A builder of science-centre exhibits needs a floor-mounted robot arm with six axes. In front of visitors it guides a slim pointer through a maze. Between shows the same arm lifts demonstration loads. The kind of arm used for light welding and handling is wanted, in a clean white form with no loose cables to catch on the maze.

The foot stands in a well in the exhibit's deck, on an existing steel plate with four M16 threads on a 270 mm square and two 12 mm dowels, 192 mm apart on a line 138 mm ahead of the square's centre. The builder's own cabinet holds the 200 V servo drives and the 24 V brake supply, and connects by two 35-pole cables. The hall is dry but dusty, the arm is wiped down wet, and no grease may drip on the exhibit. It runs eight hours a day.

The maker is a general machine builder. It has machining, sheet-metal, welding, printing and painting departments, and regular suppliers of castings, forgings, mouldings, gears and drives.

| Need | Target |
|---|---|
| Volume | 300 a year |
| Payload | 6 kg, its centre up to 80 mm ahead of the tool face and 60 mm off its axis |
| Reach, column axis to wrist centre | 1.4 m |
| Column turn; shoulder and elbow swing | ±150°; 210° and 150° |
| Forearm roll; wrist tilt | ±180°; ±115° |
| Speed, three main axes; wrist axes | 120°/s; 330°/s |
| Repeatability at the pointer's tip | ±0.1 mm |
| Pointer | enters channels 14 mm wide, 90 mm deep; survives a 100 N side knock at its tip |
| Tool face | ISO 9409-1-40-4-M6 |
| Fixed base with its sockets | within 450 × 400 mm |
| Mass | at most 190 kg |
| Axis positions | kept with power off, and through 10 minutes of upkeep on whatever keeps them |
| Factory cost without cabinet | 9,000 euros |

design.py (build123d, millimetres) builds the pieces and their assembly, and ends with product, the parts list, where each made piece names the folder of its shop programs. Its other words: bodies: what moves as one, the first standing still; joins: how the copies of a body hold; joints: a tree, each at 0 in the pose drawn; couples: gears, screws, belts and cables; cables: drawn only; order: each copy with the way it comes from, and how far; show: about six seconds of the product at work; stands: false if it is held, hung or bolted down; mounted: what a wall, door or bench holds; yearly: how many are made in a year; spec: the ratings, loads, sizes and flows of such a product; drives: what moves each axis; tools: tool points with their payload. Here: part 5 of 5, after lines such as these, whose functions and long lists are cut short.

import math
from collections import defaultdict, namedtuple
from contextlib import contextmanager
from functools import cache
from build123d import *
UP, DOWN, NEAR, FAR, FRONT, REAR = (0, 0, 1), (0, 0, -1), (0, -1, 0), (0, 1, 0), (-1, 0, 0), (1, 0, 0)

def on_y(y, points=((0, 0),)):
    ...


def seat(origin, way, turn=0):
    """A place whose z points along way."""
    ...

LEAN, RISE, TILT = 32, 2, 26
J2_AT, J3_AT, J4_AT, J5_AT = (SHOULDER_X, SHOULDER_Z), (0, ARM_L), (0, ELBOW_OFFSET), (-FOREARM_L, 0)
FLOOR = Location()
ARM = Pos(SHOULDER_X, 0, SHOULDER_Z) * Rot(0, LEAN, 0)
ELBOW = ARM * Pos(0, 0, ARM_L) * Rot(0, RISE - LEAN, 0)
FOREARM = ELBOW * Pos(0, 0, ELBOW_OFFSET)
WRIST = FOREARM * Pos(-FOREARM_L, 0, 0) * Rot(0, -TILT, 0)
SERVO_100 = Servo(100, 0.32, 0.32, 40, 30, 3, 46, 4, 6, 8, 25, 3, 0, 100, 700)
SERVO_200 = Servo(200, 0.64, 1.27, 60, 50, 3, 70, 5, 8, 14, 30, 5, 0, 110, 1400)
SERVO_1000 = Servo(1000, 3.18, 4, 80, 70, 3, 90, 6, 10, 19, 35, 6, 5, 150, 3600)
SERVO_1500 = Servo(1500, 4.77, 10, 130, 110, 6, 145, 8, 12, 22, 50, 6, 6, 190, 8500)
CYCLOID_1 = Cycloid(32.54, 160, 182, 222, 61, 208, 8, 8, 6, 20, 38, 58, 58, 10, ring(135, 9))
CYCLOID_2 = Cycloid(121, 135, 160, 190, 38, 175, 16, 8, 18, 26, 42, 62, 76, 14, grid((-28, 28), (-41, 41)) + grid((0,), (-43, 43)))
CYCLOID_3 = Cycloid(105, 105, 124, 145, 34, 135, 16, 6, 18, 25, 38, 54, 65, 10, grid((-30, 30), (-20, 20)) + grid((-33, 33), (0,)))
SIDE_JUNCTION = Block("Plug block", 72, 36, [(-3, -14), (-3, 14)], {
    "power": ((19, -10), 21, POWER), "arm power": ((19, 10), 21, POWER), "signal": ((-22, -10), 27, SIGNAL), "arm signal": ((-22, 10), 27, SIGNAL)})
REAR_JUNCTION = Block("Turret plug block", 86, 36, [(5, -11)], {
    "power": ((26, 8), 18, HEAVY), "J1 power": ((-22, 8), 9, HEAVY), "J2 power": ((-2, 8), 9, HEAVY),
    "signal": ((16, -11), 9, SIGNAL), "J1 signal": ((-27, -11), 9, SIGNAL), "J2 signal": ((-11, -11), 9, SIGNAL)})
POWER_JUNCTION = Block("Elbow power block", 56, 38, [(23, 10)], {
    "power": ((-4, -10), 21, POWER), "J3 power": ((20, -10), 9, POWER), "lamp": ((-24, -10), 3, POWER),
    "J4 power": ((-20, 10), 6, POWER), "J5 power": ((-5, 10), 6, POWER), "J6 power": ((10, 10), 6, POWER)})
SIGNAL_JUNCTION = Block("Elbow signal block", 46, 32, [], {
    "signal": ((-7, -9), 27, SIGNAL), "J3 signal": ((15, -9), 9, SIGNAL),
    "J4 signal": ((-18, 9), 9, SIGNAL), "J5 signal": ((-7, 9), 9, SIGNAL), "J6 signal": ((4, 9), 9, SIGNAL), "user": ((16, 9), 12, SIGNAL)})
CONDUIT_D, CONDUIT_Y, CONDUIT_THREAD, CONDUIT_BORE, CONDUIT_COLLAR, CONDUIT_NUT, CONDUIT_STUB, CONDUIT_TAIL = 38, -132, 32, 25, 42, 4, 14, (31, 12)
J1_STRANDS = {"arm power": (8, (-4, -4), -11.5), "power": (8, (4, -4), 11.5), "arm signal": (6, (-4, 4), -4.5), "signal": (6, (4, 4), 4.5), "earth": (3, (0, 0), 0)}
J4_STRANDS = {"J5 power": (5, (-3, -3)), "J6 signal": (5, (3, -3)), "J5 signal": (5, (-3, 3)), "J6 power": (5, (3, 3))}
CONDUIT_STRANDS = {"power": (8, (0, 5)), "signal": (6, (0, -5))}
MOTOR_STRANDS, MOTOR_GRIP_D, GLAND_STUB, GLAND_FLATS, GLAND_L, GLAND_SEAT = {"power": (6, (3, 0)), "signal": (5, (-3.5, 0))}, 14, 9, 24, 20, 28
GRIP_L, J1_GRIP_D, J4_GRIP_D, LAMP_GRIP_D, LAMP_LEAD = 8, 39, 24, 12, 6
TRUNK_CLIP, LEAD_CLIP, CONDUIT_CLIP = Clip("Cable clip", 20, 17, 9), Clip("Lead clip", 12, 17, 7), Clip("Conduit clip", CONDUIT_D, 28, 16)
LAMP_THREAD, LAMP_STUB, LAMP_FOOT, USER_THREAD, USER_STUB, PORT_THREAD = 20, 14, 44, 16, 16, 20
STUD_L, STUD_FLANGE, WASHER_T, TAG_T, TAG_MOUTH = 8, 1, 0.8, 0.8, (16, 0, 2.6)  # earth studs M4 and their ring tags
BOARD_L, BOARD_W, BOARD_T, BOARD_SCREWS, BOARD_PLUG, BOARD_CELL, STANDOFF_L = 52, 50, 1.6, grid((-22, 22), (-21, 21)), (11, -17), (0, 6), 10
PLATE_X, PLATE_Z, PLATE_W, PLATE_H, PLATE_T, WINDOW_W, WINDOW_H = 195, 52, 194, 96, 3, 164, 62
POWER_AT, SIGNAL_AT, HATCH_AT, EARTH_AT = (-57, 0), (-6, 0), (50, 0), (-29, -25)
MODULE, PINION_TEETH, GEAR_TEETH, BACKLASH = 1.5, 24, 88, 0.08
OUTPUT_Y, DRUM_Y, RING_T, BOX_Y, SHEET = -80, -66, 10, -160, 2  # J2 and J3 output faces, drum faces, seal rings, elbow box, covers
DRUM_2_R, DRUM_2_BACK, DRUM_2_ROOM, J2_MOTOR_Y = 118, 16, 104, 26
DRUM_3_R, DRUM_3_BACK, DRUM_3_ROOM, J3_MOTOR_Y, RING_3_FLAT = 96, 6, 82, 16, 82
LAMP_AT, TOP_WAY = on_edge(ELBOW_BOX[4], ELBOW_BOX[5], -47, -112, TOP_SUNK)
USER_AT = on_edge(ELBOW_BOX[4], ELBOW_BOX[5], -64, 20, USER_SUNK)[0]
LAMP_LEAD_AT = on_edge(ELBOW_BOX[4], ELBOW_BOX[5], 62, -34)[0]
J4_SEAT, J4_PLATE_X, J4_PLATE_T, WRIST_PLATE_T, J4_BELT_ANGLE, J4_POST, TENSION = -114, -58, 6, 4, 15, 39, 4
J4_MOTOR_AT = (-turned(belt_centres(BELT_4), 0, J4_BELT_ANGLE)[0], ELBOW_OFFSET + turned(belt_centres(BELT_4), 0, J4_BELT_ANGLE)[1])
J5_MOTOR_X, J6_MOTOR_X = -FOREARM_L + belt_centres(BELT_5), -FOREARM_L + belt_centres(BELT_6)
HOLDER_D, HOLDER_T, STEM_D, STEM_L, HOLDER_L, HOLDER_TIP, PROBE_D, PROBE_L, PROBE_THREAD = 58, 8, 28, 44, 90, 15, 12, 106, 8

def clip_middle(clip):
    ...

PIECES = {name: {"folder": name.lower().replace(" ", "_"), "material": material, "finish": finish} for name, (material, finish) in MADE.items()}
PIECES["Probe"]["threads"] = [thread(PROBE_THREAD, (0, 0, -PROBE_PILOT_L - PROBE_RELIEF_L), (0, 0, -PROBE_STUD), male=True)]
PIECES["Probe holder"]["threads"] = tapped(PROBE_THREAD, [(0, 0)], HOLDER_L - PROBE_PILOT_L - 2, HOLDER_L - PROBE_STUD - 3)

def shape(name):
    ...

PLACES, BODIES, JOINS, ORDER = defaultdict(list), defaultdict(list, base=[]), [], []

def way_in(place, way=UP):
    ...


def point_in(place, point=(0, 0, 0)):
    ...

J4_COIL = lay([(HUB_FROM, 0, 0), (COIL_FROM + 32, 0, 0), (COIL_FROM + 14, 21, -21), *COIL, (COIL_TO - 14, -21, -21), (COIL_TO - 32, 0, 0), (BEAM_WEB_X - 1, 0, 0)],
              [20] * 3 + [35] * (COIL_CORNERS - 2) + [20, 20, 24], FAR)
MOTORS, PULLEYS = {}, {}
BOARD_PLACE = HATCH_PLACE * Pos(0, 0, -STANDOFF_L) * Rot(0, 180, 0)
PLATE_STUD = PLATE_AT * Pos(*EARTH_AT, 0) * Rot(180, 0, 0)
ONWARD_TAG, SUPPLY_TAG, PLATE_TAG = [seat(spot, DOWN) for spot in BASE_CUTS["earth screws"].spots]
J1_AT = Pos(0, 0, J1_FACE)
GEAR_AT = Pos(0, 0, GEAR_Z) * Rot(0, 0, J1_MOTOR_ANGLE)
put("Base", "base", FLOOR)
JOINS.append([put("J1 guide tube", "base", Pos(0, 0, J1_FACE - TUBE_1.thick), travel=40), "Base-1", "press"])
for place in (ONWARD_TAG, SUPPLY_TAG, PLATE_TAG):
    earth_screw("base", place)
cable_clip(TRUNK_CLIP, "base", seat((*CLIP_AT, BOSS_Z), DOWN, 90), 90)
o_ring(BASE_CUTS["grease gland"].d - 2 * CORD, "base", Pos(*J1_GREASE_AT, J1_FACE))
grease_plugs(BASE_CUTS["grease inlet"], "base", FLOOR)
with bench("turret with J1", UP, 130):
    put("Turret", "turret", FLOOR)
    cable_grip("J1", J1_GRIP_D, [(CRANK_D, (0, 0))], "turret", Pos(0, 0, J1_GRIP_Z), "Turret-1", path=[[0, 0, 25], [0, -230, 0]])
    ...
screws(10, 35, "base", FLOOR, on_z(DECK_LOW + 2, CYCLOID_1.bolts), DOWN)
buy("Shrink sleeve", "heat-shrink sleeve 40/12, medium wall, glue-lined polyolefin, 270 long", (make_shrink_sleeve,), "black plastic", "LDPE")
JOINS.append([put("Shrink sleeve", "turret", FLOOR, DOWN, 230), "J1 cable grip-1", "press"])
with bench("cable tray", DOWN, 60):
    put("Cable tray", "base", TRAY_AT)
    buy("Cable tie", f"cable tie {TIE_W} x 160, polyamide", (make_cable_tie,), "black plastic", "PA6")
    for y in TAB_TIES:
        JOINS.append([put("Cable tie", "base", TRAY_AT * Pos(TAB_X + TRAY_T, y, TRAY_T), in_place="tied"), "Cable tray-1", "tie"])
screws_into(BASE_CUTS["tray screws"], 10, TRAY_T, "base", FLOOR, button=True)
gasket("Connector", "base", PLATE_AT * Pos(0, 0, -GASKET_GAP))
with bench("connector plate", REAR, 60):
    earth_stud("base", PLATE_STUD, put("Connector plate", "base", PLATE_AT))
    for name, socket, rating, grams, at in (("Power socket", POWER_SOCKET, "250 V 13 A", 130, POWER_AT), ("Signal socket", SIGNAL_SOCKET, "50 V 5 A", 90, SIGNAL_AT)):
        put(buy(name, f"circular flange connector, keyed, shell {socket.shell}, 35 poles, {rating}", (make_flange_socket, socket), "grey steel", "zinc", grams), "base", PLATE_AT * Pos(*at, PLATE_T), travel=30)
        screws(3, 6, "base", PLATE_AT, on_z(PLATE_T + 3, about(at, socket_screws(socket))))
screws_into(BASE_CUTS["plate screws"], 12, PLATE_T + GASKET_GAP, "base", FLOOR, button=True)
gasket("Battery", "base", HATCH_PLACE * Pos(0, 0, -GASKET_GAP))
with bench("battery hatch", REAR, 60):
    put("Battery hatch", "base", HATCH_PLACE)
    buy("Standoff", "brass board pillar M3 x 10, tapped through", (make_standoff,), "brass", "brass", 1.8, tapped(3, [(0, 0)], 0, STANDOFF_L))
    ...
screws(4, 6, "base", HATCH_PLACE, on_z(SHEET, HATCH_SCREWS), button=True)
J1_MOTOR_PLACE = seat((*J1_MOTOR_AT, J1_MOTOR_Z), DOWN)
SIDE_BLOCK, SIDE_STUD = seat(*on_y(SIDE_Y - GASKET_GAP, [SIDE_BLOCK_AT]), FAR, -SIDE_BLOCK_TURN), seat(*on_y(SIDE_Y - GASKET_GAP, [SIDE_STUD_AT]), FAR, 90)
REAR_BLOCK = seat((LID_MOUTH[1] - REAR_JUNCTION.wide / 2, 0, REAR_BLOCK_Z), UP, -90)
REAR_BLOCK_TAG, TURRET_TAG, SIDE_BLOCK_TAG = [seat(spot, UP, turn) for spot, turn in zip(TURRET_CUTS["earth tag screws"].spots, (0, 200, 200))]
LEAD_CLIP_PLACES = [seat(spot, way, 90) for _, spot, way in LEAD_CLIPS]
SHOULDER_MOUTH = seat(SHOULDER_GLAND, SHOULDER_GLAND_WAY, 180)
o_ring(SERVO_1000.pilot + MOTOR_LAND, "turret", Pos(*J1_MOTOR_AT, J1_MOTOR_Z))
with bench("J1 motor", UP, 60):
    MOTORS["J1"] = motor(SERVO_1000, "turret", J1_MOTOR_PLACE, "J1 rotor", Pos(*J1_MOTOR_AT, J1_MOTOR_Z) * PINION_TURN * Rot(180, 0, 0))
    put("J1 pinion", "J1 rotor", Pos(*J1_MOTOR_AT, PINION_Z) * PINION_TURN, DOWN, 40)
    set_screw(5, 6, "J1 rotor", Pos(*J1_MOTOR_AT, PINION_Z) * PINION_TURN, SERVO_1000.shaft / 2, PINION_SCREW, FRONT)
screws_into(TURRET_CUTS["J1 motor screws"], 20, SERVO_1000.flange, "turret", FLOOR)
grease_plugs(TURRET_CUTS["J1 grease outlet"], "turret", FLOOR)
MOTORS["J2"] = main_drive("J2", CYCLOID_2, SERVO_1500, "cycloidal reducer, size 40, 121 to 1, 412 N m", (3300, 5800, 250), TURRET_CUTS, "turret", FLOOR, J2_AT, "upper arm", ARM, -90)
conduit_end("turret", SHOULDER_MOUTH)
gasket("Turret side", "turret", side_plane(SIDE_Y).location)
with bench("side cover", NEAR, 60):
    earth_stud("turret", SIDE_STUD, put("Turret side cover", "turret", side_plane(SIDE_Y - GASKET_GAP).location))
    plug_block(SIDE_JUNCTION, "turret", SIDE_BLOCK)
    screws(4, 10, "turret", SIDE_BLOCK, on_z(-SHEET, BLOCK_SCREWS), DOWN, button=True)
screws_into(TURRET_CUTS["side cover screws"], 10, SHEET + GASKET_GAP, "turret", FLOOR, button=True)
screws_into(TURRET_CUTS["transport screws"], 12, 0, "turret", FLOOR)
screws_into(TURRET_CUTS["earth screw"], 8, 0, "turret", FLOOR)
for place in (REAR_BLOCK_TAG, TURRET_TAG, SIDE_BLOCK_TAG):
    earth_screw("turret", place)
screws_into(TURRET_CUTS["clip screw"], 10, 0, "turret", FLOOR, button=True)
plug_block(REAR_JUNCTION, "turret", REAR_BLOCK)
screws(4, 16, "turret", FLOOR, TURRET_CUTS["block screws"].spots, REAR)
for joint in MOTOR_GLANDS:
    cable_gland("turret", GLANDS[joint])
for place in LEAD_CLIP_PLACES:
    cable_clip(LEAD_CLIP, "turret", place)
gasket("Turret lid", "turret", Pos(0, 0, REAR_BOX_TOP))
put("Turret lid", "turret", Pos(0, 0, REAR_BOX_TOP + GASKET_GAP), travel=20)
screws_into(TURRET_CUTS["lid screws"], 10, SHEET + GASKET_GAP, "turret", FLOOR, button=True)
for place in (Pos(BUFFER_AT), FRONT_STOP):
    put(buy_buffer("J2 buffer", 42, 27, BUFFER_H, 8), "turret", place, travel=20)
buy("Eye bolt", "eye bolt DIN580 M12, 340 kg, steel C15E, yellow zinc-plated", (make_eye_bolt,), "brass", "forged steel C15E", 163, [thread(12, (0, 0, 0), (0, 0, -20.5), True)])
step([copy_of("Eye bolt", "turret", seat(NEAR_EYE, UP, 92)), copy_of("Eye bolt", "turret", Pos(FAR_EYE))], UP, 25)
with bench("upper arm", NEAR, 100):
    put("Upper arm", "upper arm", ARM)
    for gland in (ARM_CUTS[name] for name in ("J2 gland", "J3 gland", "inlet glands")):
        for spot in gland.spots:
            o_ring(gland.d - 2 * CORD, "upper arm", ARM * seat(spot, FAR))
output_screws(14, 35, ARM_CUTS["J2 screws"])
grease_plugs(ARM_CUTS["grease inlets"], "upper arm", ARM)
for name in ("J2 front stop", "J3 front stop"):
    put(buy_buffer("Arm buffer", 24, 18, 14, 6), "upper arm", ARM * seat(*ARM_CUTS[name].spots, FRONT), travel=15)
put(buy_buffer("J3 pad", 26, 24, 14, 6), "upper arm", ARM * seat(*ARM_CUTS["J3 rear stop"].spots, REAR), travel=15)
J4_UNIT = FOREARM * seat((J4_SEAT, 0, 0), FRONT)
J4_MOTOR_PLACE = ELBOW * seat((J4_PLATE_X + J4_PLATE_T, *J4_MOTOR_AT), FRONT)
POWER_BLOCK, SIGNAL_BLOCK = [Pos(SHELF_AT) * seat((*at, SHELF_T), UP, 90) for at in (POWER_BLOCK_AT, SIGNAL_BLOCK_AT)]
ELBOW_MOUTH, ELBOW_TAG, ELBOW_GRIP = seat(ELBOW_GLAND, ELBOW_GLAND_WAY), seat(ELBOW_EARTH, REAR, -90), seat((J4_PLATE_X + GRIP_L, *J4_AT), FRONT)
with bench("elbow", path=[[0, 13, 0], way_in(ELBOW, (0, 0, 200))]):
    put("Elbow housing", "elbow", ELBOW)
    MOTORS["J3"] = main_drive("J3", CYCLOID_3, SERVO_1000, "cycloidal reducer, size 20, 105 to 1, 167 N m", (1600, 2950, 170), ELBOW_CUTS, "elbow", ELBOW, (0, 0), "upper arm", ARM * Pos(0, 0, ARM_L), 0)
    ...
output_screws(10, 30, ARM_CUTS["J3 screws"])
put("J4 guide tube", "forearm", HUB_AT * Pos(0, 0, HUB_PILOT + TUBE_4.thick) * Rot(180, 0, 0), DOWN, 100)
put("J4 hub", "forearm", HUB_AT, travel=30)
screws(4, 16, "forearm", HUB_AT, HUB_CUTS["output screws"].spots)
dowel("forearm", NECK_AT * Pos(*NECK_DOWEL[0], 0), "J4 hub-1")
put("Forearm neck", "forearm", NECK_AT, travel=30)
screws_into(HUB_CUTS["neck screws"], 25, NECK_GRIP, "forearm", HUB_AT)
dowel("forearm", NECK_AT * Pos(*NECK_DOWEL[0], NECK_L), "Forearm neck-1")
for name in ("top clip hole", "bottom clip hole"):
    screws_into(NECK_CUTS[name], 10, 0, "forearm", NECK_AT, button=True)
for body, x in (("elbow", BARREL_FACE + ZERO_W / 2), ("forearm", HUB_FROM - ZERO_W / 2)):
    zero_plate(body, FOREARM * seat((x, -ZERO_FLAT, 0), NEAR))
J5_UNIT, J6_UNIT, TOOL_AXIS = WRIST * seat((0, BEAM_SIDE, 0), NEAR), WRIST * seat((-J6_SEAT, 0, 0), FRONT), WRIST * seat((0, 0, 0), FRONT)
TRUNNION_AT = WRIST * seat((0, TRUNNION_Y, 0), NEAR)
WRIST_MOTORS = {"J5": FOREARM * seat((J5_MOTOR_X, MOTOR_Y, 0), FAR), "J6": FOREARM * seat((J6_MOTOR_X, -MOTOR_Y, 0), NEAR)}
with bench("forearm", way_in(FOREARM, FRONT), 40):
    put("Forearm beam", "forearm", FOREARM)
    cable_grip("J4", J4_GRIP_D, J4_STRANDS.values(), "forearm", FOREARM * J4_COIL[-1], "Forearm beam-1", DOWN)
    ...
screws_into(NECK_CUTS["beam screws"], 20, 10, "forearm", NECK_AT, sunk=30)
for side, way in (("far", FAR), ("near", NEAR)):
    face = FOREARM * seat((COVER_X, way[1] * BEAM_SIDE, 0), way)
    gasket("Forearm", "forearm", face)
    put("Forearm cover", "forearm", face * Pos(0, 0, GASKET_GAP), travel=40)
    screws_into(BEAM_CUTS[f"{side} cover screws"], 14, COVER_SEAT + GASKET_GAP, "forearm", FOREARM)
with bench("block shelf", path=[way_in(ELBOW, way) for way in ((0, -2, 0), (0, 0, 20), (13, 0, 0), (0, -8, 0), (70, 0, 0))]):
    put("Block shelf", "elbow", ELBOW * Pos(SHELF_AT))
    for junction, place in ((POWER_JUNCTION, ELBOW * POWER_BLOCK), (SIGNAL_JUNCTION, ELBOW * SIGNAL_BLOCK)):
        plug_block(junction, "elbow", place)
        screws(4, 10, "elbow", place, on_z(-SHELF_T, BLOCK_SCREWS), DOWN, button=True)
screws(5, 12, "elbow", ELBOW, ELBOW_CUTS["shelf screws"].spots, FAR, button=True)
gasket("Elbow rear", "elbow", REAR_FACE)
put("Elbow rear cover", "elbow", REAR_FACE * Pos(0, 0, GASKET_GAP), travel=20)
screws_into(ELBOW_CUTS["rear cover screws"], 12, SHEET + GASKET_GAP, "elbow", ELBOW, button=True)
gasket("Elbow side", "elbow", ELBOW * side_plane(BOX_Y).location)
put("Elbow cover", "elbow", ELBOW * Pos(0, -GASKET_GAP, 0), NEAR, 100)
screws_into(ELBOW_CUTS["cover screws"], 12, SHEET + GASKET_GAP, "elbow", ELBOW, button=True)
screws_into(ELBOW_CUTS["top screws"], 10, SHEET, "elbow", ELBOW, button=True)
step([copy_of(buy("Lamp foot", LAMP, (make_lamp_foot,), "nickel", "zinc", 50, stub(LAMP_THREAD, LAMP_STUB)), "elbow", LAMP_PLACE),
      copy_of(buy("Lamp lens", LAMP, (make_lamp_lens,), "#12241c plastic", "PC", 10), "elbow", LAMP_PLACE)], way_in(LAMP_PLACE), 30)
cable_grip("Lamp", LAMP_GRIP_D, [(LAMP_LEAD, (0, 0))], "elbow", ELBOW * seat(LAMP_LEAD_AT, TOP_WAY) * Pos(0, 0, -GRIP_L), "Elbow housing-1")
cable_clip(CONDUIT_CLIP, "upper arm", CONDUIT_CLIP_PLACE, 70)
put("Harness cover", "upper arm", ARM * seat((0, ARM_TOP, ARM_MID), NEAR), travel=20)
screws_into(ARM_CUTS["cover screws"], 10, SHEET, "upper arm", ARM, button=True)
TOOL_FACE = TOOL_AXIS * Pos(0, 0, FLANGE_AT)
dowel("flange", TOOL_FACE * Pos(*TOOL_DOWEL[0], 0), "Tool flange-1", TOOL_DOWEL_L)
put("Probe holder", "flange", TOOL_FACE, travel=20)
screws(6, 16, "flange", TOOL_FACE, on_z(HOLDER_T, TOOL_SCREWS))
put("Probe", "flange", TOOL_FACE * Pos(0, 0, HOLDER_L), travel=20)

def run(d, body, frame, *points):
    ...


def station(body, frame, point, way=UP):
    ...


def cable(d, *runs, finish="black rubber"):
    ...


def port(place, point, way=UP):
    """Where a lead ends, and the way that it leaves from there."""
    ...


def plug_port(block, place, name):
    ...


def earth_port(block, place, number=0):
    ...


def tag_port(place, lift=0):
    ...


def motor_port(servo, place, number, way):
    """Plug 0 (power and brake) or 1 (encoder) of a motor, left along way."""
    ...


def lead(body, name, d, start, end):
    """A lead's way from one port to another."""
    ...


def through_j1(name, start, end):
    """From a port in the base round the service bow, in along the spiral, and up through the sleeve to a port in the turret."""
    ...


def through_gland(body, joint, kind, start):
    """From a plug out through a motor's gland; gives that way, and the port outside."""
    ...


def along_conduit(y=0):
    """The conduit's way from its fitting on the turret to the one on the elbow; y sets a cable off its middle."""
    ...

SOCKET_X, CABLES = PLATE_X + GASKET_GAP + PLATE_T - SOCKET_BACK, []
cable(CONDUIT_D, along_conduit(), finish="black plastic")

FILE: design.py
for number, (kind, socket_y, junction, block) in enumerate((("power", POWER_AT[0], POWER_JUNCTION, POWER_BLOCK), ("signal", SIGNAL_AT[0], SIGNAL_JUNCTION, SIGNAL_BLOCK))):
    # trunks through J1, for the arm and for the turret's motors
    for name, z, end in ((f"arm {kind}", -7, plug_port(SIDE_JUNCTION, SIDE_BLOCK, kind)), (kind, 7, plug_port(REAR_JUNCTION, REAR_BLOCK, kind))):
        cable(J1_STRANDS[name][0], through_j1(name, port(FLOOR, (SOCKET_X, socket_y, PLATE_Z + z), FRONT), end))
    # outer harness, in one length through the conduit
    d, spot = CONDUIT_STRANDS[kind]
    shoulder, elbow = [port(mouth, (*spot, -CONDUIT_STUB), DOWN) for mouth in (SHOULDER_MOUTH, ELBOW_MOUTH)]
    cable(d, lead("turret", f"outer {kind}", d, plug_port(SIDE_JUNCTION, SIDE_BLOCK, f"arm {kind}"), shoulder), along_conduit(spot[1]),
          lead("elbow", f"outer {kind}", d, elbow, plug_port(junction, block, kind)))
    # motor leads
    d, (x, _) = MOTOR_STRANDS[kind]
    inside, mouth = through_gland("turret", "J1", kind, plug_port(REAR_JUNCTION, REAR_BLOCK, f"J1 {kind}"))
    cable(d, inside, lead("turret", f"J1 {kind} outside", d, mouth, motor_port(SERVO_1000, J1_MOTOR_PLACE, number, FAR)))
    inside, mouth = through_gland("turret", "J2", kind, plug_port(REAR_JUNCTION, REAR_BLOCK, f"J2 {kind}"))
    front, rear = [port(place, clip_middle(LEAD_CLIP) + (0, 0, x), way) for place, way in zip(LEAD_CLIP_PLACES, (FAR, NEAR))]
    cable(d, inside, lead("turret", f"J2 {kind} outside", d, mouth, rear),
          lead("turret", f"J2 {kind} rising", d, front, motor_port(SERVO_1500, seat(*on_y(J2_MOTOR_Y, [J2_AT]), NEAR, -90), number, DOWN)))
    inside, mouth = through_gland("elbow", "J3", kind, plug_port(junction, block, f"J3 {kind}"))
    cable(d, inside, lead("elbow", f"J3 {kind} outside", d, mouth, motor_port(SERVO_1000, seat((0, J3_MOTOR_Y, 0), NEAR), number, REAR)))
    cable(5, lead("elbow", f"J4 {kind}", 5, plug_port(junction, block, f"J4 {kind}"), motor_port(SERVO_200, seat((J4_PLATE_X + J4_PLATE_T, *J4_MOTOR_AT), FRONT, -90), number, FAR)))
    for joint in ("J5", "J6"):
        d, spot = J4_STRANDS[f"{joint} {kind}"]
        plug, way = motor_port(SERVO_100, FOREARM.inverse() * WRIST_MOTORS[joint], number, UP if joint == "J5" else REAR)
        corner = plug + way * 23
        passing = [(J6_MOTOR_X + 50, corner.Y, corner.Z)] * (joint == "J5")
        cable(d, lead("elbow", f"{joint} {kind}", d, plug_port(junction, block, f"{joint} {kind}"), port(ELBOW_GRIP, spot, DOWN)),
              [station("forearm", FOREARM * place, spot) for place in J4_COIL[:-1]],
              run(d, "forearm", FOREARM, *[(J4_COIL[-1] * Pos(*spot, z)).position for z in (0, 22)], *passing, corner, plug))
lamp, hole = seat(LAMP_AT, TOP_WAY), seat(LAMP_LEAD_AT, TOP_WAY)
over_the_top = [(lamp * Pos(x, 0, 20)).position for x in (LAMP_FOOT / 2 - 1.4, 84)] + [(hole * Pos(0, 0, z)).position for z in (22, 0)]
cable(LAMP_LEAD, run(LAMP_LEAD, "elbow", ELBOW, *over_the_top), lead("elbow", "lamp", LAMP_LEAD, port(hole, (0, 0, -GRIP_L), DOWN), plug_port(POWER_JUNCTION, POWER_BLOCK, "lamp")))
cable(4, lead("elbow", "user", 4, port(seat(USER_AT, TOP_WAY), (0, 0, -USER_STUB), DOWN), plug_port(SIGNAL_JUNCTION, SIGNAL_BLOCK, "user")))
battery, BACKUP_Z = (BOARD_PLACE * Pos(*BOARD_PLUG, BOARD_T)).position, PLATE_Z - 11
for colour, x, y in (("red", 131, 1.25), ("black", 134, -1.25)):  # their loop, under the trunks, lets the hatch come 110 mm off
    cable(1.6, run(1.6, "base", FLOOR, battery + (0, y, 0), (x, battery.Y + y, BACKUP_Z), (x, SIGNAL_AT[0] + 9 - y, BACKUP_Z), (SOCKET_X, SIGNAL_AT[0] + 9 - y, BACKUP_Z)), finish=f"{colour} plastic")
# Earth leads of 2.5 mm2, one to a terminal
cable(3, through_j1("earth", tag_port(ONWARD_TAG), tag_port(TURRET_TAG)), finish="green plastic")
for body, name, start, end in (("base", "supply earth", port(FLOOR, (SOCKET_X, POWER_AT[0] + 12, PLATE_Z), FRONT), tag_port(SUPPLY_TAG)),
                               ("base", "plate earth", tag_port(PLATE_STUD, STUD_FLANGE), tag_port(PLATE_TAG)),
                               ("turret", "rear block earth", earth_port(REAR_JUNCTION, REAR_BLOCK), tag_port(REAR_BLOCK_TAG)),
                               ("turret", "side block earth", earth_port(SIDE_JUNCTION, SIDE_BLOCK, 1), tag_port(SIDE_BLOCK_TAG)),
                               ("turret", "side cover earth", earth_port(SIDE_JUNCTION, SIDE_BLOCK), tag_port(SIDE_STUD, STUD_FLANGE)),
                               ("elbow", "housing earth", earth_port(POWER_JUNCTION, POWER_BLOCK), tag_port(ELBOW_TAG))):
    cable(3, lead(body, name, 3, start, end), finish="green plastic")


# ================================================================ product
def hinge(name, on, moves, place, way=UP, limits=None):
    return {"name": name, "type": "hinge", "on": on, "moves": moves, "at": point_in(place), "axis": way_in(place, way)} | ({"range": limits} if limits else {})


def reducer(joint, follows, ratio):
    return {"follows": follows, "drive": joint, "ratio": ratio, "between": [f"{joint} reducer input-1", f"{joint} reducer output-1"], "unit": True}


def drive(joint, rated, peak, speed, **more):
    return {"joint": joint, "by": MOTORS[joint], "rated": rated, "peak": peak, "speed": speed, "brake": True} | more

if __name__ == "__main__":
    assembly = Compound(children=[
        *[place * shape("Base") for place in PLACES["Base"]],  # Base
        *[place * shape("J1 guide tube") for place in PLACES["J1 guide tube"]],  # J1 guide tube
        *[place * shape("Earth tag") for place in PLACES["Earth tag"]],  # Earth tag
        *[place * shape("Earth washer") for place in PLACES["Earth washer"]],  # Earth washer
        *[place * shape("Screw M4x8") for place in PLACES["Screw M4x8"]],  # Screw M4x8
        *[place * shape("Cable clip") for place in PLACES["Cable clip"]],  # Cable clip
        *[place * shape("Button screw M5x10") for place in PLACES["Button screw M5x10"]],  # Button screw M5x10
        *[place * shape("O-ring 12") for place in PLACES["O-ring 12"]],  # O-ring 12
        *[place * shape("Grease plug") for place in PLACES["Grease plug"]],  # Grease plug
        *[place * shape("Turret") for place in PLACES["Turret"]],  # Turret
        *[place * shape("J1 cable grip") for place in PLACES["J1 cable grip"]],  # J1 cable grip
        *[place * shape("J1 shaft seal") for place in PLACES["J1 shaft seal"]],  # J1 shaft seal
        *[place * shape("O-ring 182") for place in PLACES["O-ring 182"]],  # O-ring 182
        *[place * shape("J1 reducer case") for place in PLACES["J1 reducer case"]],  # J1 reducer case
        *[place * shape("J1 reducer output") for place in PLACES["J1 reducer output"]],  # J1 reducer output
        *[place * shape("J1 reducer input") for place in PLACES["J1 reducer input"]],  # J1 reducer input
        *[place * shape("Centre gear") for place in PLACES["Centre gear"]],  # Centre gear
        *[place * shape("Screw M5x18") for place in PLACES["Screw M5x18"]],  # Screw M5x18
        *[place * shape("Bearing 6812 outer ring") for place in PLACES["Bearing 6812 outer ring"]],  # Bearing 6812 outer ring
        *[place * shape("Bearing 6812 inner ring") for place in PLACES["Bearing 6812 inner ring"]],  # Bearing 6812 inner ring
        *[place * shape("O-ring 150") for place in PLACES["O-ring 150"]],  # O-ring 150
        *[place * shape("Screw M8x30") for place in PLACES["Screw M8x30"]],  # Screw M8x30
        *[place * shape("J1 stop core") for place in PLACES["J1 stop core"]],  # J1 stop core
        *[place * shape("J1 stop bush") for place in PLACES["J1 stop bush"]],  # J1 stop bush
        *[place * shape("Set screw M5x12") for place in PLACES["Set screw M5x12"]],  # Set screw M5x12
        *[place * shape("Screw M10x35") for place in PLACES["Screw M10x35"]],  # Screw M10x35
        *[place * shape("Shrink sleeve") for place in PLACES["Shrink sleeve"]],  # Shrink sleeve
        *[place * shape("Cable tray") for place in PLACES["Cable tray"]],  # Cable tray
        *[place * shape("Cable tie") for place in PLACES["Cable tie"]],  # Cable tie
        *[place * shape("Connector gasket") for place in PLACES["Connector gasket"]],  # Connector gasket
        *[place * shape("Connector plate") for place in PLACES["Connector plate"]],  # Connector plate
        *[place * shape("Earth stud") for place in PLACES["Earth stud"]],  # Earth stud
        *[place * shape("Earth nut") for place in PLACES["Earth nut"]],  # Earth nut
        *[place * shape("Power socket") for place in PLACES["Power socket"]],  # Power socket
        *[place * shape("Screw M3x6") for place in PLACES["Screw M3x6"]],  # Screw M3x6
        *[place * shape("Signal socket") for place in PLACES["Signal socket"]],  # Signal socket
        *[place * shape("Button screw M5x12") for place in PLACES["Button screw M5x12"]],  # Button screw M5x12
        *[place * shape("Battery gasket") for place in PLACES["Battery gasket"]],  # Battery gasket
        *[place * shape("Battery hatch") for place in PLACES["Battery hatch"]],  # Battery hatch
        *[place * shape("Standoff") for place in PLACES["Standoff"]],  # Standoff
        *[place * shape("Battery board") for place in PLACES["Battery board"]],  # Battery board
        *[place * shape("Backup capacitor") for place in PLACES["Backup capacitor"]],  # Backup capacitor
        *[place * shape("Backup cell") for place in PLACES["Backup cell"]],  # Backup cell
        *[place * shape("Button screw M4x6") for place in PLACES["Button screw M4x6"]],  # Button screw M4x6
        *[place * shape("O-ring 73") for place in PLACES["O-ring 73"]],  # O-ring 73
        *[place * shape("Motor 1000 W case") for place in PLACES["Motor 1000 W case"]],  # Motor 1000 W case
        *[place * shape("Motor 1000 W rotor") for place in PLACES["Motor 1000 W rotor"]],  # Motor 1000 W rotor
        *[place * shape("J1 pinion") for place in PLACES["J1 pinion"]],  # J1 pinion
        *[place * shape("Set screw M5x6") for place in PLACES["Set screw M5x6"]],  # Set screw M5x6
        *[place * shape("Screw M6x20") for place in PLACES["Screw M6x20"]],  # Screw M6x20
        *[place * shape("J2 reducer case") for place in PLACES["J2 reducer case"]],  # J2 reducer case
        *[place * shape("J2 reducer output") for place in PLACES["J2 reducer output"]],  # J2 reducer output
        *[place * shape("O-ring 194") for place in PLACES["O-ring 194"]],  # O-ring 194
        *[place * shape("J2 seal ring") for place in PLACES["J2 seal ring"]],  # J2 seal ring
        *[place * shape("J2 shaft seal") for place in PLACES["J2 shaft seal"]],  # J2 shaft seal
        *[place * shape("Screw M4x12") for place in PLACES["Screw M4x12"]],  # Screw M4x12
        *[place * shape("O-ring 125") for place in PLACES["O-ring 125"]],  # O-ring 125
        *[place * shape("O-ring 113") for place in PLACES["O-ring 113"]],  # O-ring 113
        *[place * shape("Motor 1500 W case") for place in PLACES["Motor 1500 W case"]],  # Motor 1500 W case
        *[place * shape("Motor 1500 W rotor") for place in PLACES["Motor 1500 W rotor"]],  # Motor 1500 W rotor
        *[place * shape("J2 reducer input") for place in PLACES["J2 reducer input"]],  # J2 reducer input
        *[place * shape("Screw M6x60") for place in PLACES["Screw M6x60"]],  # Screw M6x60
        *[place * shape("Screw M8x25") for place in PLACES["Screw M8x25"]],  # Screw M8x25
        *[place * shape("Conduit end") for place in PLACES["Conduit end"]],  # Conduit end
        *[place * shape("Conduit cable grip") for place in PLACES["Conduit cable grip"]],  # Conduit cable grip
        *[place * shape("Turret side gasket") for place in PLACES["Turret side gasket"]],  # Turret side gasket
        *[place * shape("Turret side cover") for place in PLACES["Turret side cover"]],  # Turret side cover
        *[place * shape("Plug block") for place in PLACES["Plug block"]],  # Plug block
        *[place * shape("Button screw M4x10") for place in PLACES["Button screw M4x10"]],  # Button screw M4x10
        *[place * shape("Screw M8x12") for place in PLACES["Screw M8x12"]],  # Screw M8x12
        *[place * shape("Screw M6x8") for place in PLACES["Screw M6x8"]],  # Screw M6x8
        *[place * shape("Turret plug block") for place in PLACES["Turret plug block"]],  # Turret plug block
        *[place * shape("Screw M4x16") for place in PLACES["Screw M4x16"]],  # Screw M4x16
        *[place * shape("Cable gland") for place in PLACES["Cable gland"]],  # Cable gland
        *[place * shape("Motor cable grip") for place in PLACES["Motor cable grip"]],  # Motor cable grip
        *[place * shape("Lead clip") for place in PLACES["Lead clip"]],  # Lead clip
        *[place * shape("Turret lid gasket") for place in PLACES["Turret lid gasket"]],  # Turret lid gasket
        *[place * shape("Turret lid") for place in PLACES["Turret lid"]],  # Turret lid
        *[place * shape("J2 buffer") for place in PLACES["J2 buffer"]],  # J2 buffer
        *[place * shape("Eye bolt") for place in PLACES["Eye bolt"]],  # Eye bolt
        *[place * shape("Upper arm") for place in PLACES["Upper arm"]],  # Upper arm
        *[place * shape("O-ring 40") for place in PLACES["O-ring 40"]],  # O-ring 40
        *[place * shape("O-ring 36") for place in PLACES["O-ring 36"]],  # O-ring 36
        *[place * shape("Dowel 6x16") for place in PLACES["Dowel 6x16"]],  # Dowel 6x16
        *[place * shape("Washer M14") for place in PLACES["Washer M14"]],  # Washer M14
        *[place * shape("Screw M14x35") for place in PLACES["Screw M14x35"]],  # Screw M14x35
        *[place * shape("Arm buffer") for place in PLACES["Arm buffer"]],  # Arm buffer
        *[place * shape("J3 pad") for place in PLACES["J3 pad"]],  # J3 pad
        *[place * shape("Elbow housing") for place in PLACES["Elbow housing"]],  # Elbow housing
        *[place * shape("J3 reducer case") for place in PLACES["J3 reducer case"]],  # J3 reducer case
        *[place * shape("J3 reducer output") for place in PLACES["J3 reducer output"]],  # J3 reducer output
        *[place * shape("Screw M6x25") for place in PLACES["Screw M6x25"]],  # Screw M6x25
        *[place * shape("O-ring 149") for place in PLACES["O-ring 149"]],  # O-ring 149
        *[place * shape("J3 seal ring") for place in PLACES["J3 seal ring"]],  # J3 seal ring
        *[place * shape("J3 shaft seal") for place in PLACES["J3 shaft seal"]],  # J3 shaft seal
        *[place * shape("O-ring 95") for place in PLACES["O-ring 95"]],  # O-ring 95
        *[place * shape("J3 reducer input") for place in PLACES["J3 reducer input"]],  # J3 reducer input
        *[place * shape("Screw M5x60") for place in PLACES["Screw M5x60"]],  # Screw M5x60
        *[place * shape("J4 reducer case") for place in PLACES["J4 reducer case"]],  # J4 reducer case
        *[place * shape("J4 reducer output") for place in PLACES["J4 reducer output"]],  # J4 reducer output
        *[place * shape("J4 reducer input") for place in PLACES["J4 reducer input"]],  # J4 reducer input
        *[place * shape("J4 pulley") for place in PLACES["J4 pulley"]],  # J4 pulley
        *[place * shape("Screw M3x16") for place in PLACES["Screw M3x16"]],  # Screw M3x16
        *[place * shape("J4 belt") for place in PLACES["J4 belt"]],  # J4 belt
        *[place * shape("J4 motor plate") for place in PLACES["J4 motor plate"]],  # J4 motor plate
        *[place * shape("Motor 200 W case") for place in PLACES["Motor 200 W case"]],  # Motor 200 W case
        *[place * shape("Motor 200 W rotor") for place in PLACES["Motor 200 W rotor"]],  # Motor 200 W rotor
        *[place * shape("Screw M5x14") for place in PLACES["Screw M5x14"]],  # Screw M5x14
        *[place * shape("Pulley 5M") for place in PLACES["Pulley 5M"]],  # Pulley 5M
        *[place * shape("Set screw M3x4") for place in PLACES["Set screw M3x4"]],  # Set screw M3x4
        *[place * shape("J4 spacer") for place in PLACES["J4 spacer"]],  # J4 spacer
        *[place * shape("Washer M6") for place in PLACES["Washer M6"]],  # Washer M6
        *[place * shape("Screw M6x35") for place in PLACES["Screw M6x35"]],  # Screw M6x35
        *[place * shape("Screw M6x16") for place in PLACES["Screw M6x16"]],  # Screw M6x16
        *[place * shape("J4 cable grip") for place in PLACES["J4 cable grip"]],  # J4 cable grip
        *[place * shape("User socket") for place in PLACES["User socket"]],  # User socket
        *[place * shape("Blanking plug") for place in PLACES["Blanking plug"]],  # Blanking plug
        *[place * shape("Washer M10") for place in PLACES["Washer M10"]],  # Washer M10
        *[place * shape("Screw M10x30") for place in PLACES["Screw M10x30"]],  # Screw M10x30
        *[place * shape("J4 guide tube") for place in PLACES["J4 guide tube"]],  # J4 guide tube
        *[place * shape("J4 hub") for place in PLACES["J4 hub"]],  # J4 hub
        *[place * shape("Forearm neck") for place in PLACES["Forearm neck"]],  # Forearm neck
        *[place * shape("Zero plate") for place in PLACES["Zero plate"]],  # Zero plate
        *[place * shape("Screw M3x8") for place in PLACES["Screw M3x8"]],  # Screw M3x8
        *[place * shape("Forearm beam") for place in PLACES["Forearm beam"]],  # Forearm beam
        *[place * shape("Wrist body") for place in PLACES["Wrist body"]],  # Wrist body
        *[place * shape("J5 reducer case") for place in PLACES["J5 reducer case"]],  # J5 reducer case
        *[place * shape("J5 reducer output") for place in PLACES["J5 reducer output"]],  # J5 reducer output
        *[place * shape("J5 reducer input") for place in PLACES["J5 reducer input"]],  # J5 reducer input
        *[place * shape("Dowel 6x12") for place in PLACES["Dowel 6x12"]],  # Dowel 6x12
        *[place * shape("Screw M3x12") for place in PLACES["Screw M3x12"]],  # Screw M3x12
        *[place * shape("J5 clamp disc") for place in PLACES["J5 clamp disc"]],  # J5 clamp disc
        *[place * shape("Wrist trunnion") for place in PLACES["Wrist trunnion"]],  # Wrist trunnion
        *[place * shape("O-ring 41") for place in PLACES["O-ring 41"]],  # O-ring 41
        *[place * shape("Bearing 6806 outer ring") for place in PLACES["Bearing 6806 outer ring"]],  # Bearing 6806 outer ring
        *[place * shape("Bearing 6806 inner ring") for place in PLACES["Bearing 6806 inner ring"]],  # Bearing 6806 inner ring
        *[place * shape("Bearing 698 outer ring") for place in PLACES["Bearing 698 outer ring"]],  # Bearing 698 outer ring
        *[place * shape("Bearing 698 inner ring") for place in PLACES["Bearing 698 inner ring"]],  # Bearing 698 inner ring
        *[place * shape("Cross shaft seal") for place in PLACES["Cross shaft seal"]],  # Cross shaft seal
        *[place * shape("Cross shaft") for place in PLACES["Cross shaft"]],  # Cross shaft
        *[place * shape("Mesh shim") for place in PLACES["Mesh shim"]],  # Mesh shim
        *[place * shape("Key 2x8") for place in PLACES["Key 2x8"]],  # Key 2x8
        *[place * shape("Mitre gear") for place in PLACES["Mitre gear"]],  # Mitre gear
        *[place * shape("Support cap") for place in PLACES["Support cap"]],  # Support cap
        *[place * shape("Shaft spacer") for place in PLACES["Shaft spacer"]],  # Shaft spacer
        *[place * shape("Key 3x10") for place in PLACES["Key 3x10"]],  # Key 3x10
        *[place * shape("O-ring 26") for place in PLACES["O-ring 26"]],  # O-ring 26
        *[place * shape("J6 reducer case") for place in PLACES["J6 reducer case"]],  # J6 reducer case
        *[place * shape("J6 reducer output") for place in PLACES["J6 reducer output"]],  # J6 reducer output
        *[place * shape("J6 reducer input") for place in PLACES["J6 reducer input"]],  # J6 reducer input
        *[place * shape("J6 drive shaft") for place in PLACES["J6 drive shaft"]],  # J6 drive shaft
        *[place * shape("Bearing 608 outer ring") for place in PLACES["Bearing 608 outer ring"]],  # Bearing 608 outer ring
        *[place * shape("Bearing 608 inner ring") for place in PLACES["Bearing 608 inner ring"]],  # Bearing 608 inner ring
        *[place * shape("Screw M3x10") for place in PLACES["Screw M3x10"]],  # Screw M3x10
        *[place * shape("Wrist cap") for place in PLACES["Wrist cap"]],  # Wrist cap
        *[place * shape("J6 shaft seal") for place in PLACES["J6 shaft seal"]],  # J6 shaft seal
        *[place * shape("Screw M3x20") for place in PLACES["Screw M3x20"]],  # Screw M3x20
        *[place * shape("Tool flange") for place in PLACES["Tool flange"]],  # Tool flange
        *[place * shape("Wrist motor plate") for place in PLACES["Wrist motor plate"]],  # Wrist motor plate
        *[place * shape("Motor 100 W case") for place in PLACES["Motor 100 W case"]],  # Motor 100 W case
        *[place * shape("Motor 100 W rotor") for place in PLACES["Motor 100 W rotor"]],  # Motor 100 W rotor
        *[place * shape("Screw M4x10") for place in PLACES["Screw M4x10"]],  # Screw M4x10
        *[place * shape("Pulley 3M") for place in PLACES["Pulley 3M"]],  # Pulley 3M
        *[place * shape("J5 belt") for place in PLACES["J5 belt"]],  # J5 belt
        *[place * shape("Washer M4") for place in PLACES["Washer M4"]],  # Washer M4
        *[place * shape("J6 belt") for place in PLACES["J6 belt"]],  # J6 belt
        *[place * shape("Screw M5x20") for place in PLACES["Screw M5x20"]],  # Screw M5x20
        *[place * shape("Forearm gasket") for place in PLACES["Forearm gasket"]],  # Forearm gasket
        *[place * shape("Forearm cover") for place in PLACES["Forearm cover"]],  # Forearm cover
        *[place * shape("Screw M4x14") for place in PLACES["Screw M4x14"]],  # Screw M4x14
        *[place * shape("Block shelf") for place in PLACES["Block shelf"]],  # Block shelf
        *[place * shape("Elbow power block") for place in PLACES["Elbow power block"]],  # Elbow power block
        *[place * shape("Elbow signal block") for place in PLACES["Elbow signal block"]],  # Elbow signal block
        *[place * shape("Elbow rear gasket") for place in PLACES["Elbow rear gasket"]],  # Elbow rear gasket
        *[place * shape("Elbow rear cover") for place in PLACES["Elbow rear cover"]],  # Elbow rear cover
        *[place * shape("Elbow side gasket") for place in PLACES["Elbow side gasket"]],  # Elbow side gasket
        *[place * shape("Elbow cover") for place in PLACES["Elbow cover"]],  # Elbow cover
        *[place * shape("Lamp foot") for place in PLACES["Lamp foot"]],  # Lamp foot
        *[place * shape("Lamp lens") for place in PLACES["Lamp lens"]],  # Lamp lens
        *[place * shape("Lamp cable grip") for place in PLACES["Lamp cable grip"]],  # Lamp cable grip
        *[place * shape("Conduit clip") for place in PLACES["Conduit clip"]],  # Conduit clip
        *[place * shape("Harness cover") for place in PLACES["Harness cover"]],  # Harness cover
        *[place * shape("Probe holder") for place in PLACES["Probe holder"]],  # Probe holder
        *[place * shape("Probe") for place in PLACES["Probe"]],  # Probe
    ])

product = {
    "name": "Six-axis robot arm, 6 kg at 1.4 m",
    "yearly": 300,
    "pieces": PIECES,
    "bodies": BODIES,
    "joins": JOINS,
    # The ranges are the controller's. Buffers lie 1 to 8 degrees past both ends of J1, J2 and J3.
    # Zero: J1's marks on the far side in line, arm upright, forearm level, and the marks of J4, J5 and J6 in line.
    # Transport pose, for lifting by both eyes: J2 at -52 and J3 at 25.
    "joints": [
        hinge("J1", "base", "turret", J1_AT, UP, [-170, 170]),
        hinge("J2", "turret", "upper arm", ARM * Pos(0, OUTPUT_Y, 0), NEAR, [LEAN - 85, LEAN + 155]),
        hinge("J3", "upper arm", "elbow", ELBOW * Pos(0, OUTPUT_Y, 0), NEAR, [RISE - LEAN - 99, RISE - LEAN + 76]),
        hinge("J4", "elbow", "forearm", J4_UNIT, UP, [-210, 210]),
        hinge("J5", "forearm", "wrist", WRIST, NEAR, [-130 - TILT, 130 - TILT]),
        hinge("J6", "wrist", "flange", J6_UNIT, UP, [-2700, 2700]),
        hinge("centre gear", "turret", "centre gear", GEAR_AT),
        hinge("J1 rotor", "turret", "J1 rotor", J1_MOTOR_PLACE, DOWN),
        hinge("J2 rotor", "turret", "J2 rotor", ARM * Pos(0, J2_MOTOR_Y, 0), NEAR),
        hinge("J3 rotor", "elbow", "J3 rotor", ELBOW * Pos(0, J3_MOTOR_Y, 0), NEAR),
        hinge("J4 input", "elbow", "J4 input", J4_UNIT),
        hinge("J4 rotor", "elbow", "J4 rotor", J4_MOTOR_PLACE),
        hinge("J5 input", "forearm", "J5 input", J5_UNIT),
        hinge("J5 rotor", "forearm", "J5 rotor", WRIST_MOTORS["J5"], DOWN),
        hinge("J6 input", "wrist", "J6 input", J6_UNIT),
        hinge("cross shaft", "wrist", "cross shaft", TRUNNION_AT),
        hinge("J6 rotor", "forearm", "J6 rotor", WRIST_MOTORS["J6"])],
    "couples": [
        reducer("J1", "centre gear", -CYCLOID_1.ratio),
        {"follows": "J1 rotor", "drive": "centre gear", "ratio": -GEAR_TEETH / PINION_TEETH, "between": ["J1 pinion-1", "Centre gear-1"]},
        reducer("J2", "J2 rotor", CYCLOID_2.ratio),
        reducer("J3", "J3 rotor", -CYCLOID_3.ratio),
        reducer("J4", "J4 input", -50),
        {"follows": "J4 rotor", "drive": "J4 input", "between": [PULLEYS["J4"], "J4 pulley-1"], "belt": "J4 belt-1"},
        reducer("J5", "J5 input", -80),
        {"follows": "J5 rotor", "drive": "J5 input", "between": [PULLEYS["J5"], PULLEYS["J5 input"]], "belt": "J5 belt-1"},
        reducer("J6", "J6 input", -50),
        {"follows": "cross shaft", "drive": "J6 input", "ratio": -1, "between": [CROSS_GEAR, J6_GEAR]},
        {"follows": "J6 rotor", "drive": "cross shaft", "between": [PULLEYS["J6"], PULLEYS["cross shaft"]], "belt": "J6 belt-1"}],
    # Motor torque x ratio x efficiency (0.8 cycloidal, 0.7 strain wave), or the reducer's rating where that is less.
    "drives": [drive("J1", 300, 900, 140), drive("J2", 412, 1029, 160), drive("J3", 167, 412, 170),
               drive("J4", 26, 78, 450), drive("J5", 17.5, 43, 375), drive("J6", 11, 32, 550, **{"with": "J5"})],
    "tools": [{"on": "Tool flange-1", "at": point_in(TOOL_FACE), "payload_kg": 6}],
    # Rails. The cabinet, which is left out, holds the six drives with their breakers, the fused 24 V supply, and the two-channel stop circuit that cuts the drives and drops the brakes.
    #   Motor phases: 200 V AC from drives 1 to 6, by the power socket. Rated and peak: J1 and J3 5.6 and 17 A, J2 8 and 24 A, J4 1.6 and 5 A, J5 and J6 1 and 3 A.
    #     J1 to J3 have two poles a phase and 1 mm2 ETFE cores, J4 to J6 one pole and 0.25 mm2: 27 poles, with 7 for the brakes and 1 for earth.
    #     At its peak J2 asks 12 A a pole of the socket's 13 and the turret block's 15; J3 asks 8.5 of the other blocks' 9.
    #   Brakes: 24 V DC, 2.6 A in all, from the cabinet's six brake outputs, by the power socket. The lamp, 40 mA, lies across J3's brake and lights while that is released.
    #   Encoders: 5 V DC, 0.6 A in all, and a serial pair to each drive, by the signal socket.
    #   User socket: 24 V DC, 1.5 A, by the signal socket.
    #   Encoder backup: 3.6 V, 0.3 mA, from the battery board by the red and black leads. The cell is changed at its hatch, while the board's capacitor of 1 F holds the counts.
    #   Earth: the socket's earth pole takes one lead, to the base; the trunks have no earth core. From screws in the base leads go to the connector plate and through J1 to the turret,
    #     and from screws in the turret to both of its blocks. The blocks hand earth on: to the side cover, by a core to each motor, and by a core of the outer harness to the elbow's block and housing.
    # Ways. Each motor has a power-and-brake lead and an encoder lead.
    #   J1, J2: two trunks through the J1 guide tube to the block in the turret's rear box, then two leads each through a gland, J2's by two clips on the skirt.
    #   J3 to J6, lamp, user socket: two trunks to the block on the turret's side cover, whose leads let it come 100 mm off; the outer conduit; the power and signal blocks on the elbow's shelf;
    #   from there J3 through its gland, J4 inside the box, J5 and J6 through the J4 guide tube.
    # In the spiral the polyurethane jackets of the four trunks and the earth lead are bonded side by side; the band, the tray and the sleeve get cable grease. It is drawn with J1 at zero
    # Cables are threaded with their contacts crimped on, and these are latched into the plugs afterwards. Signal cables are screened.
    "cables": CABLES,
    # Screws, set screws and the probe get medium threadlocker, and the faces of the centre gear and of the J5 clamp disc get flange sealant.
    # The mitre gears run in 20 g of NLGI 00 grease, shut in by the cross shaft's lip seal and the O-rings of the trunnion and the J6 unit. The strain wave units come greased, with their own lip seals.
    "order": ORDER,
    "show": [
        {"move": {"J1": -18, "J2": 42, "J3": -22, "J4": -40, "J5": -52, "J6": 90}, "seconds": 1.2},
        {"move": {"J1": -18, "J2": 58, "J3": -8, "J4": -22, "J5": -76, "J6": 190}, "seconds": 0.9},
        {"move": {"J1": 18, "J2": 58, "J3": -8, "J4": 22, "J5": -76, "J6": -190}, "seconds": 1.5},
        {"move": {"J1": 18, "J2": 42, "J3": -22, "J4": 40, "J5": -52, "J6": -90}, "seconds": 0.9},
        {"move": {"J1": 0, "J2": 12, "J3": -6, "J4": 0, "J5": 58, "J6": 0}, "seconds": 1.1},
        {"move": {"J1": 0, "J2": 0, "J3": 0, "J4": 0, "J5": 0, "J6": 0}, "seconds": 0.6}],
    "stands": False,
    "mounted": ["Base-1"],
    "spec": {"grams": 171000,
             "volts": 200, "mates": [["Tool flange-1", "PCD 40"]],
             "loads": [{"on": "Probe-1", "newtons": 100, "way": FAR, "at": point_in(TOOL_FACE, (0, 0, HOLDER_L + PROBE_L))}]},  # the probe's tip strikes the maze
}
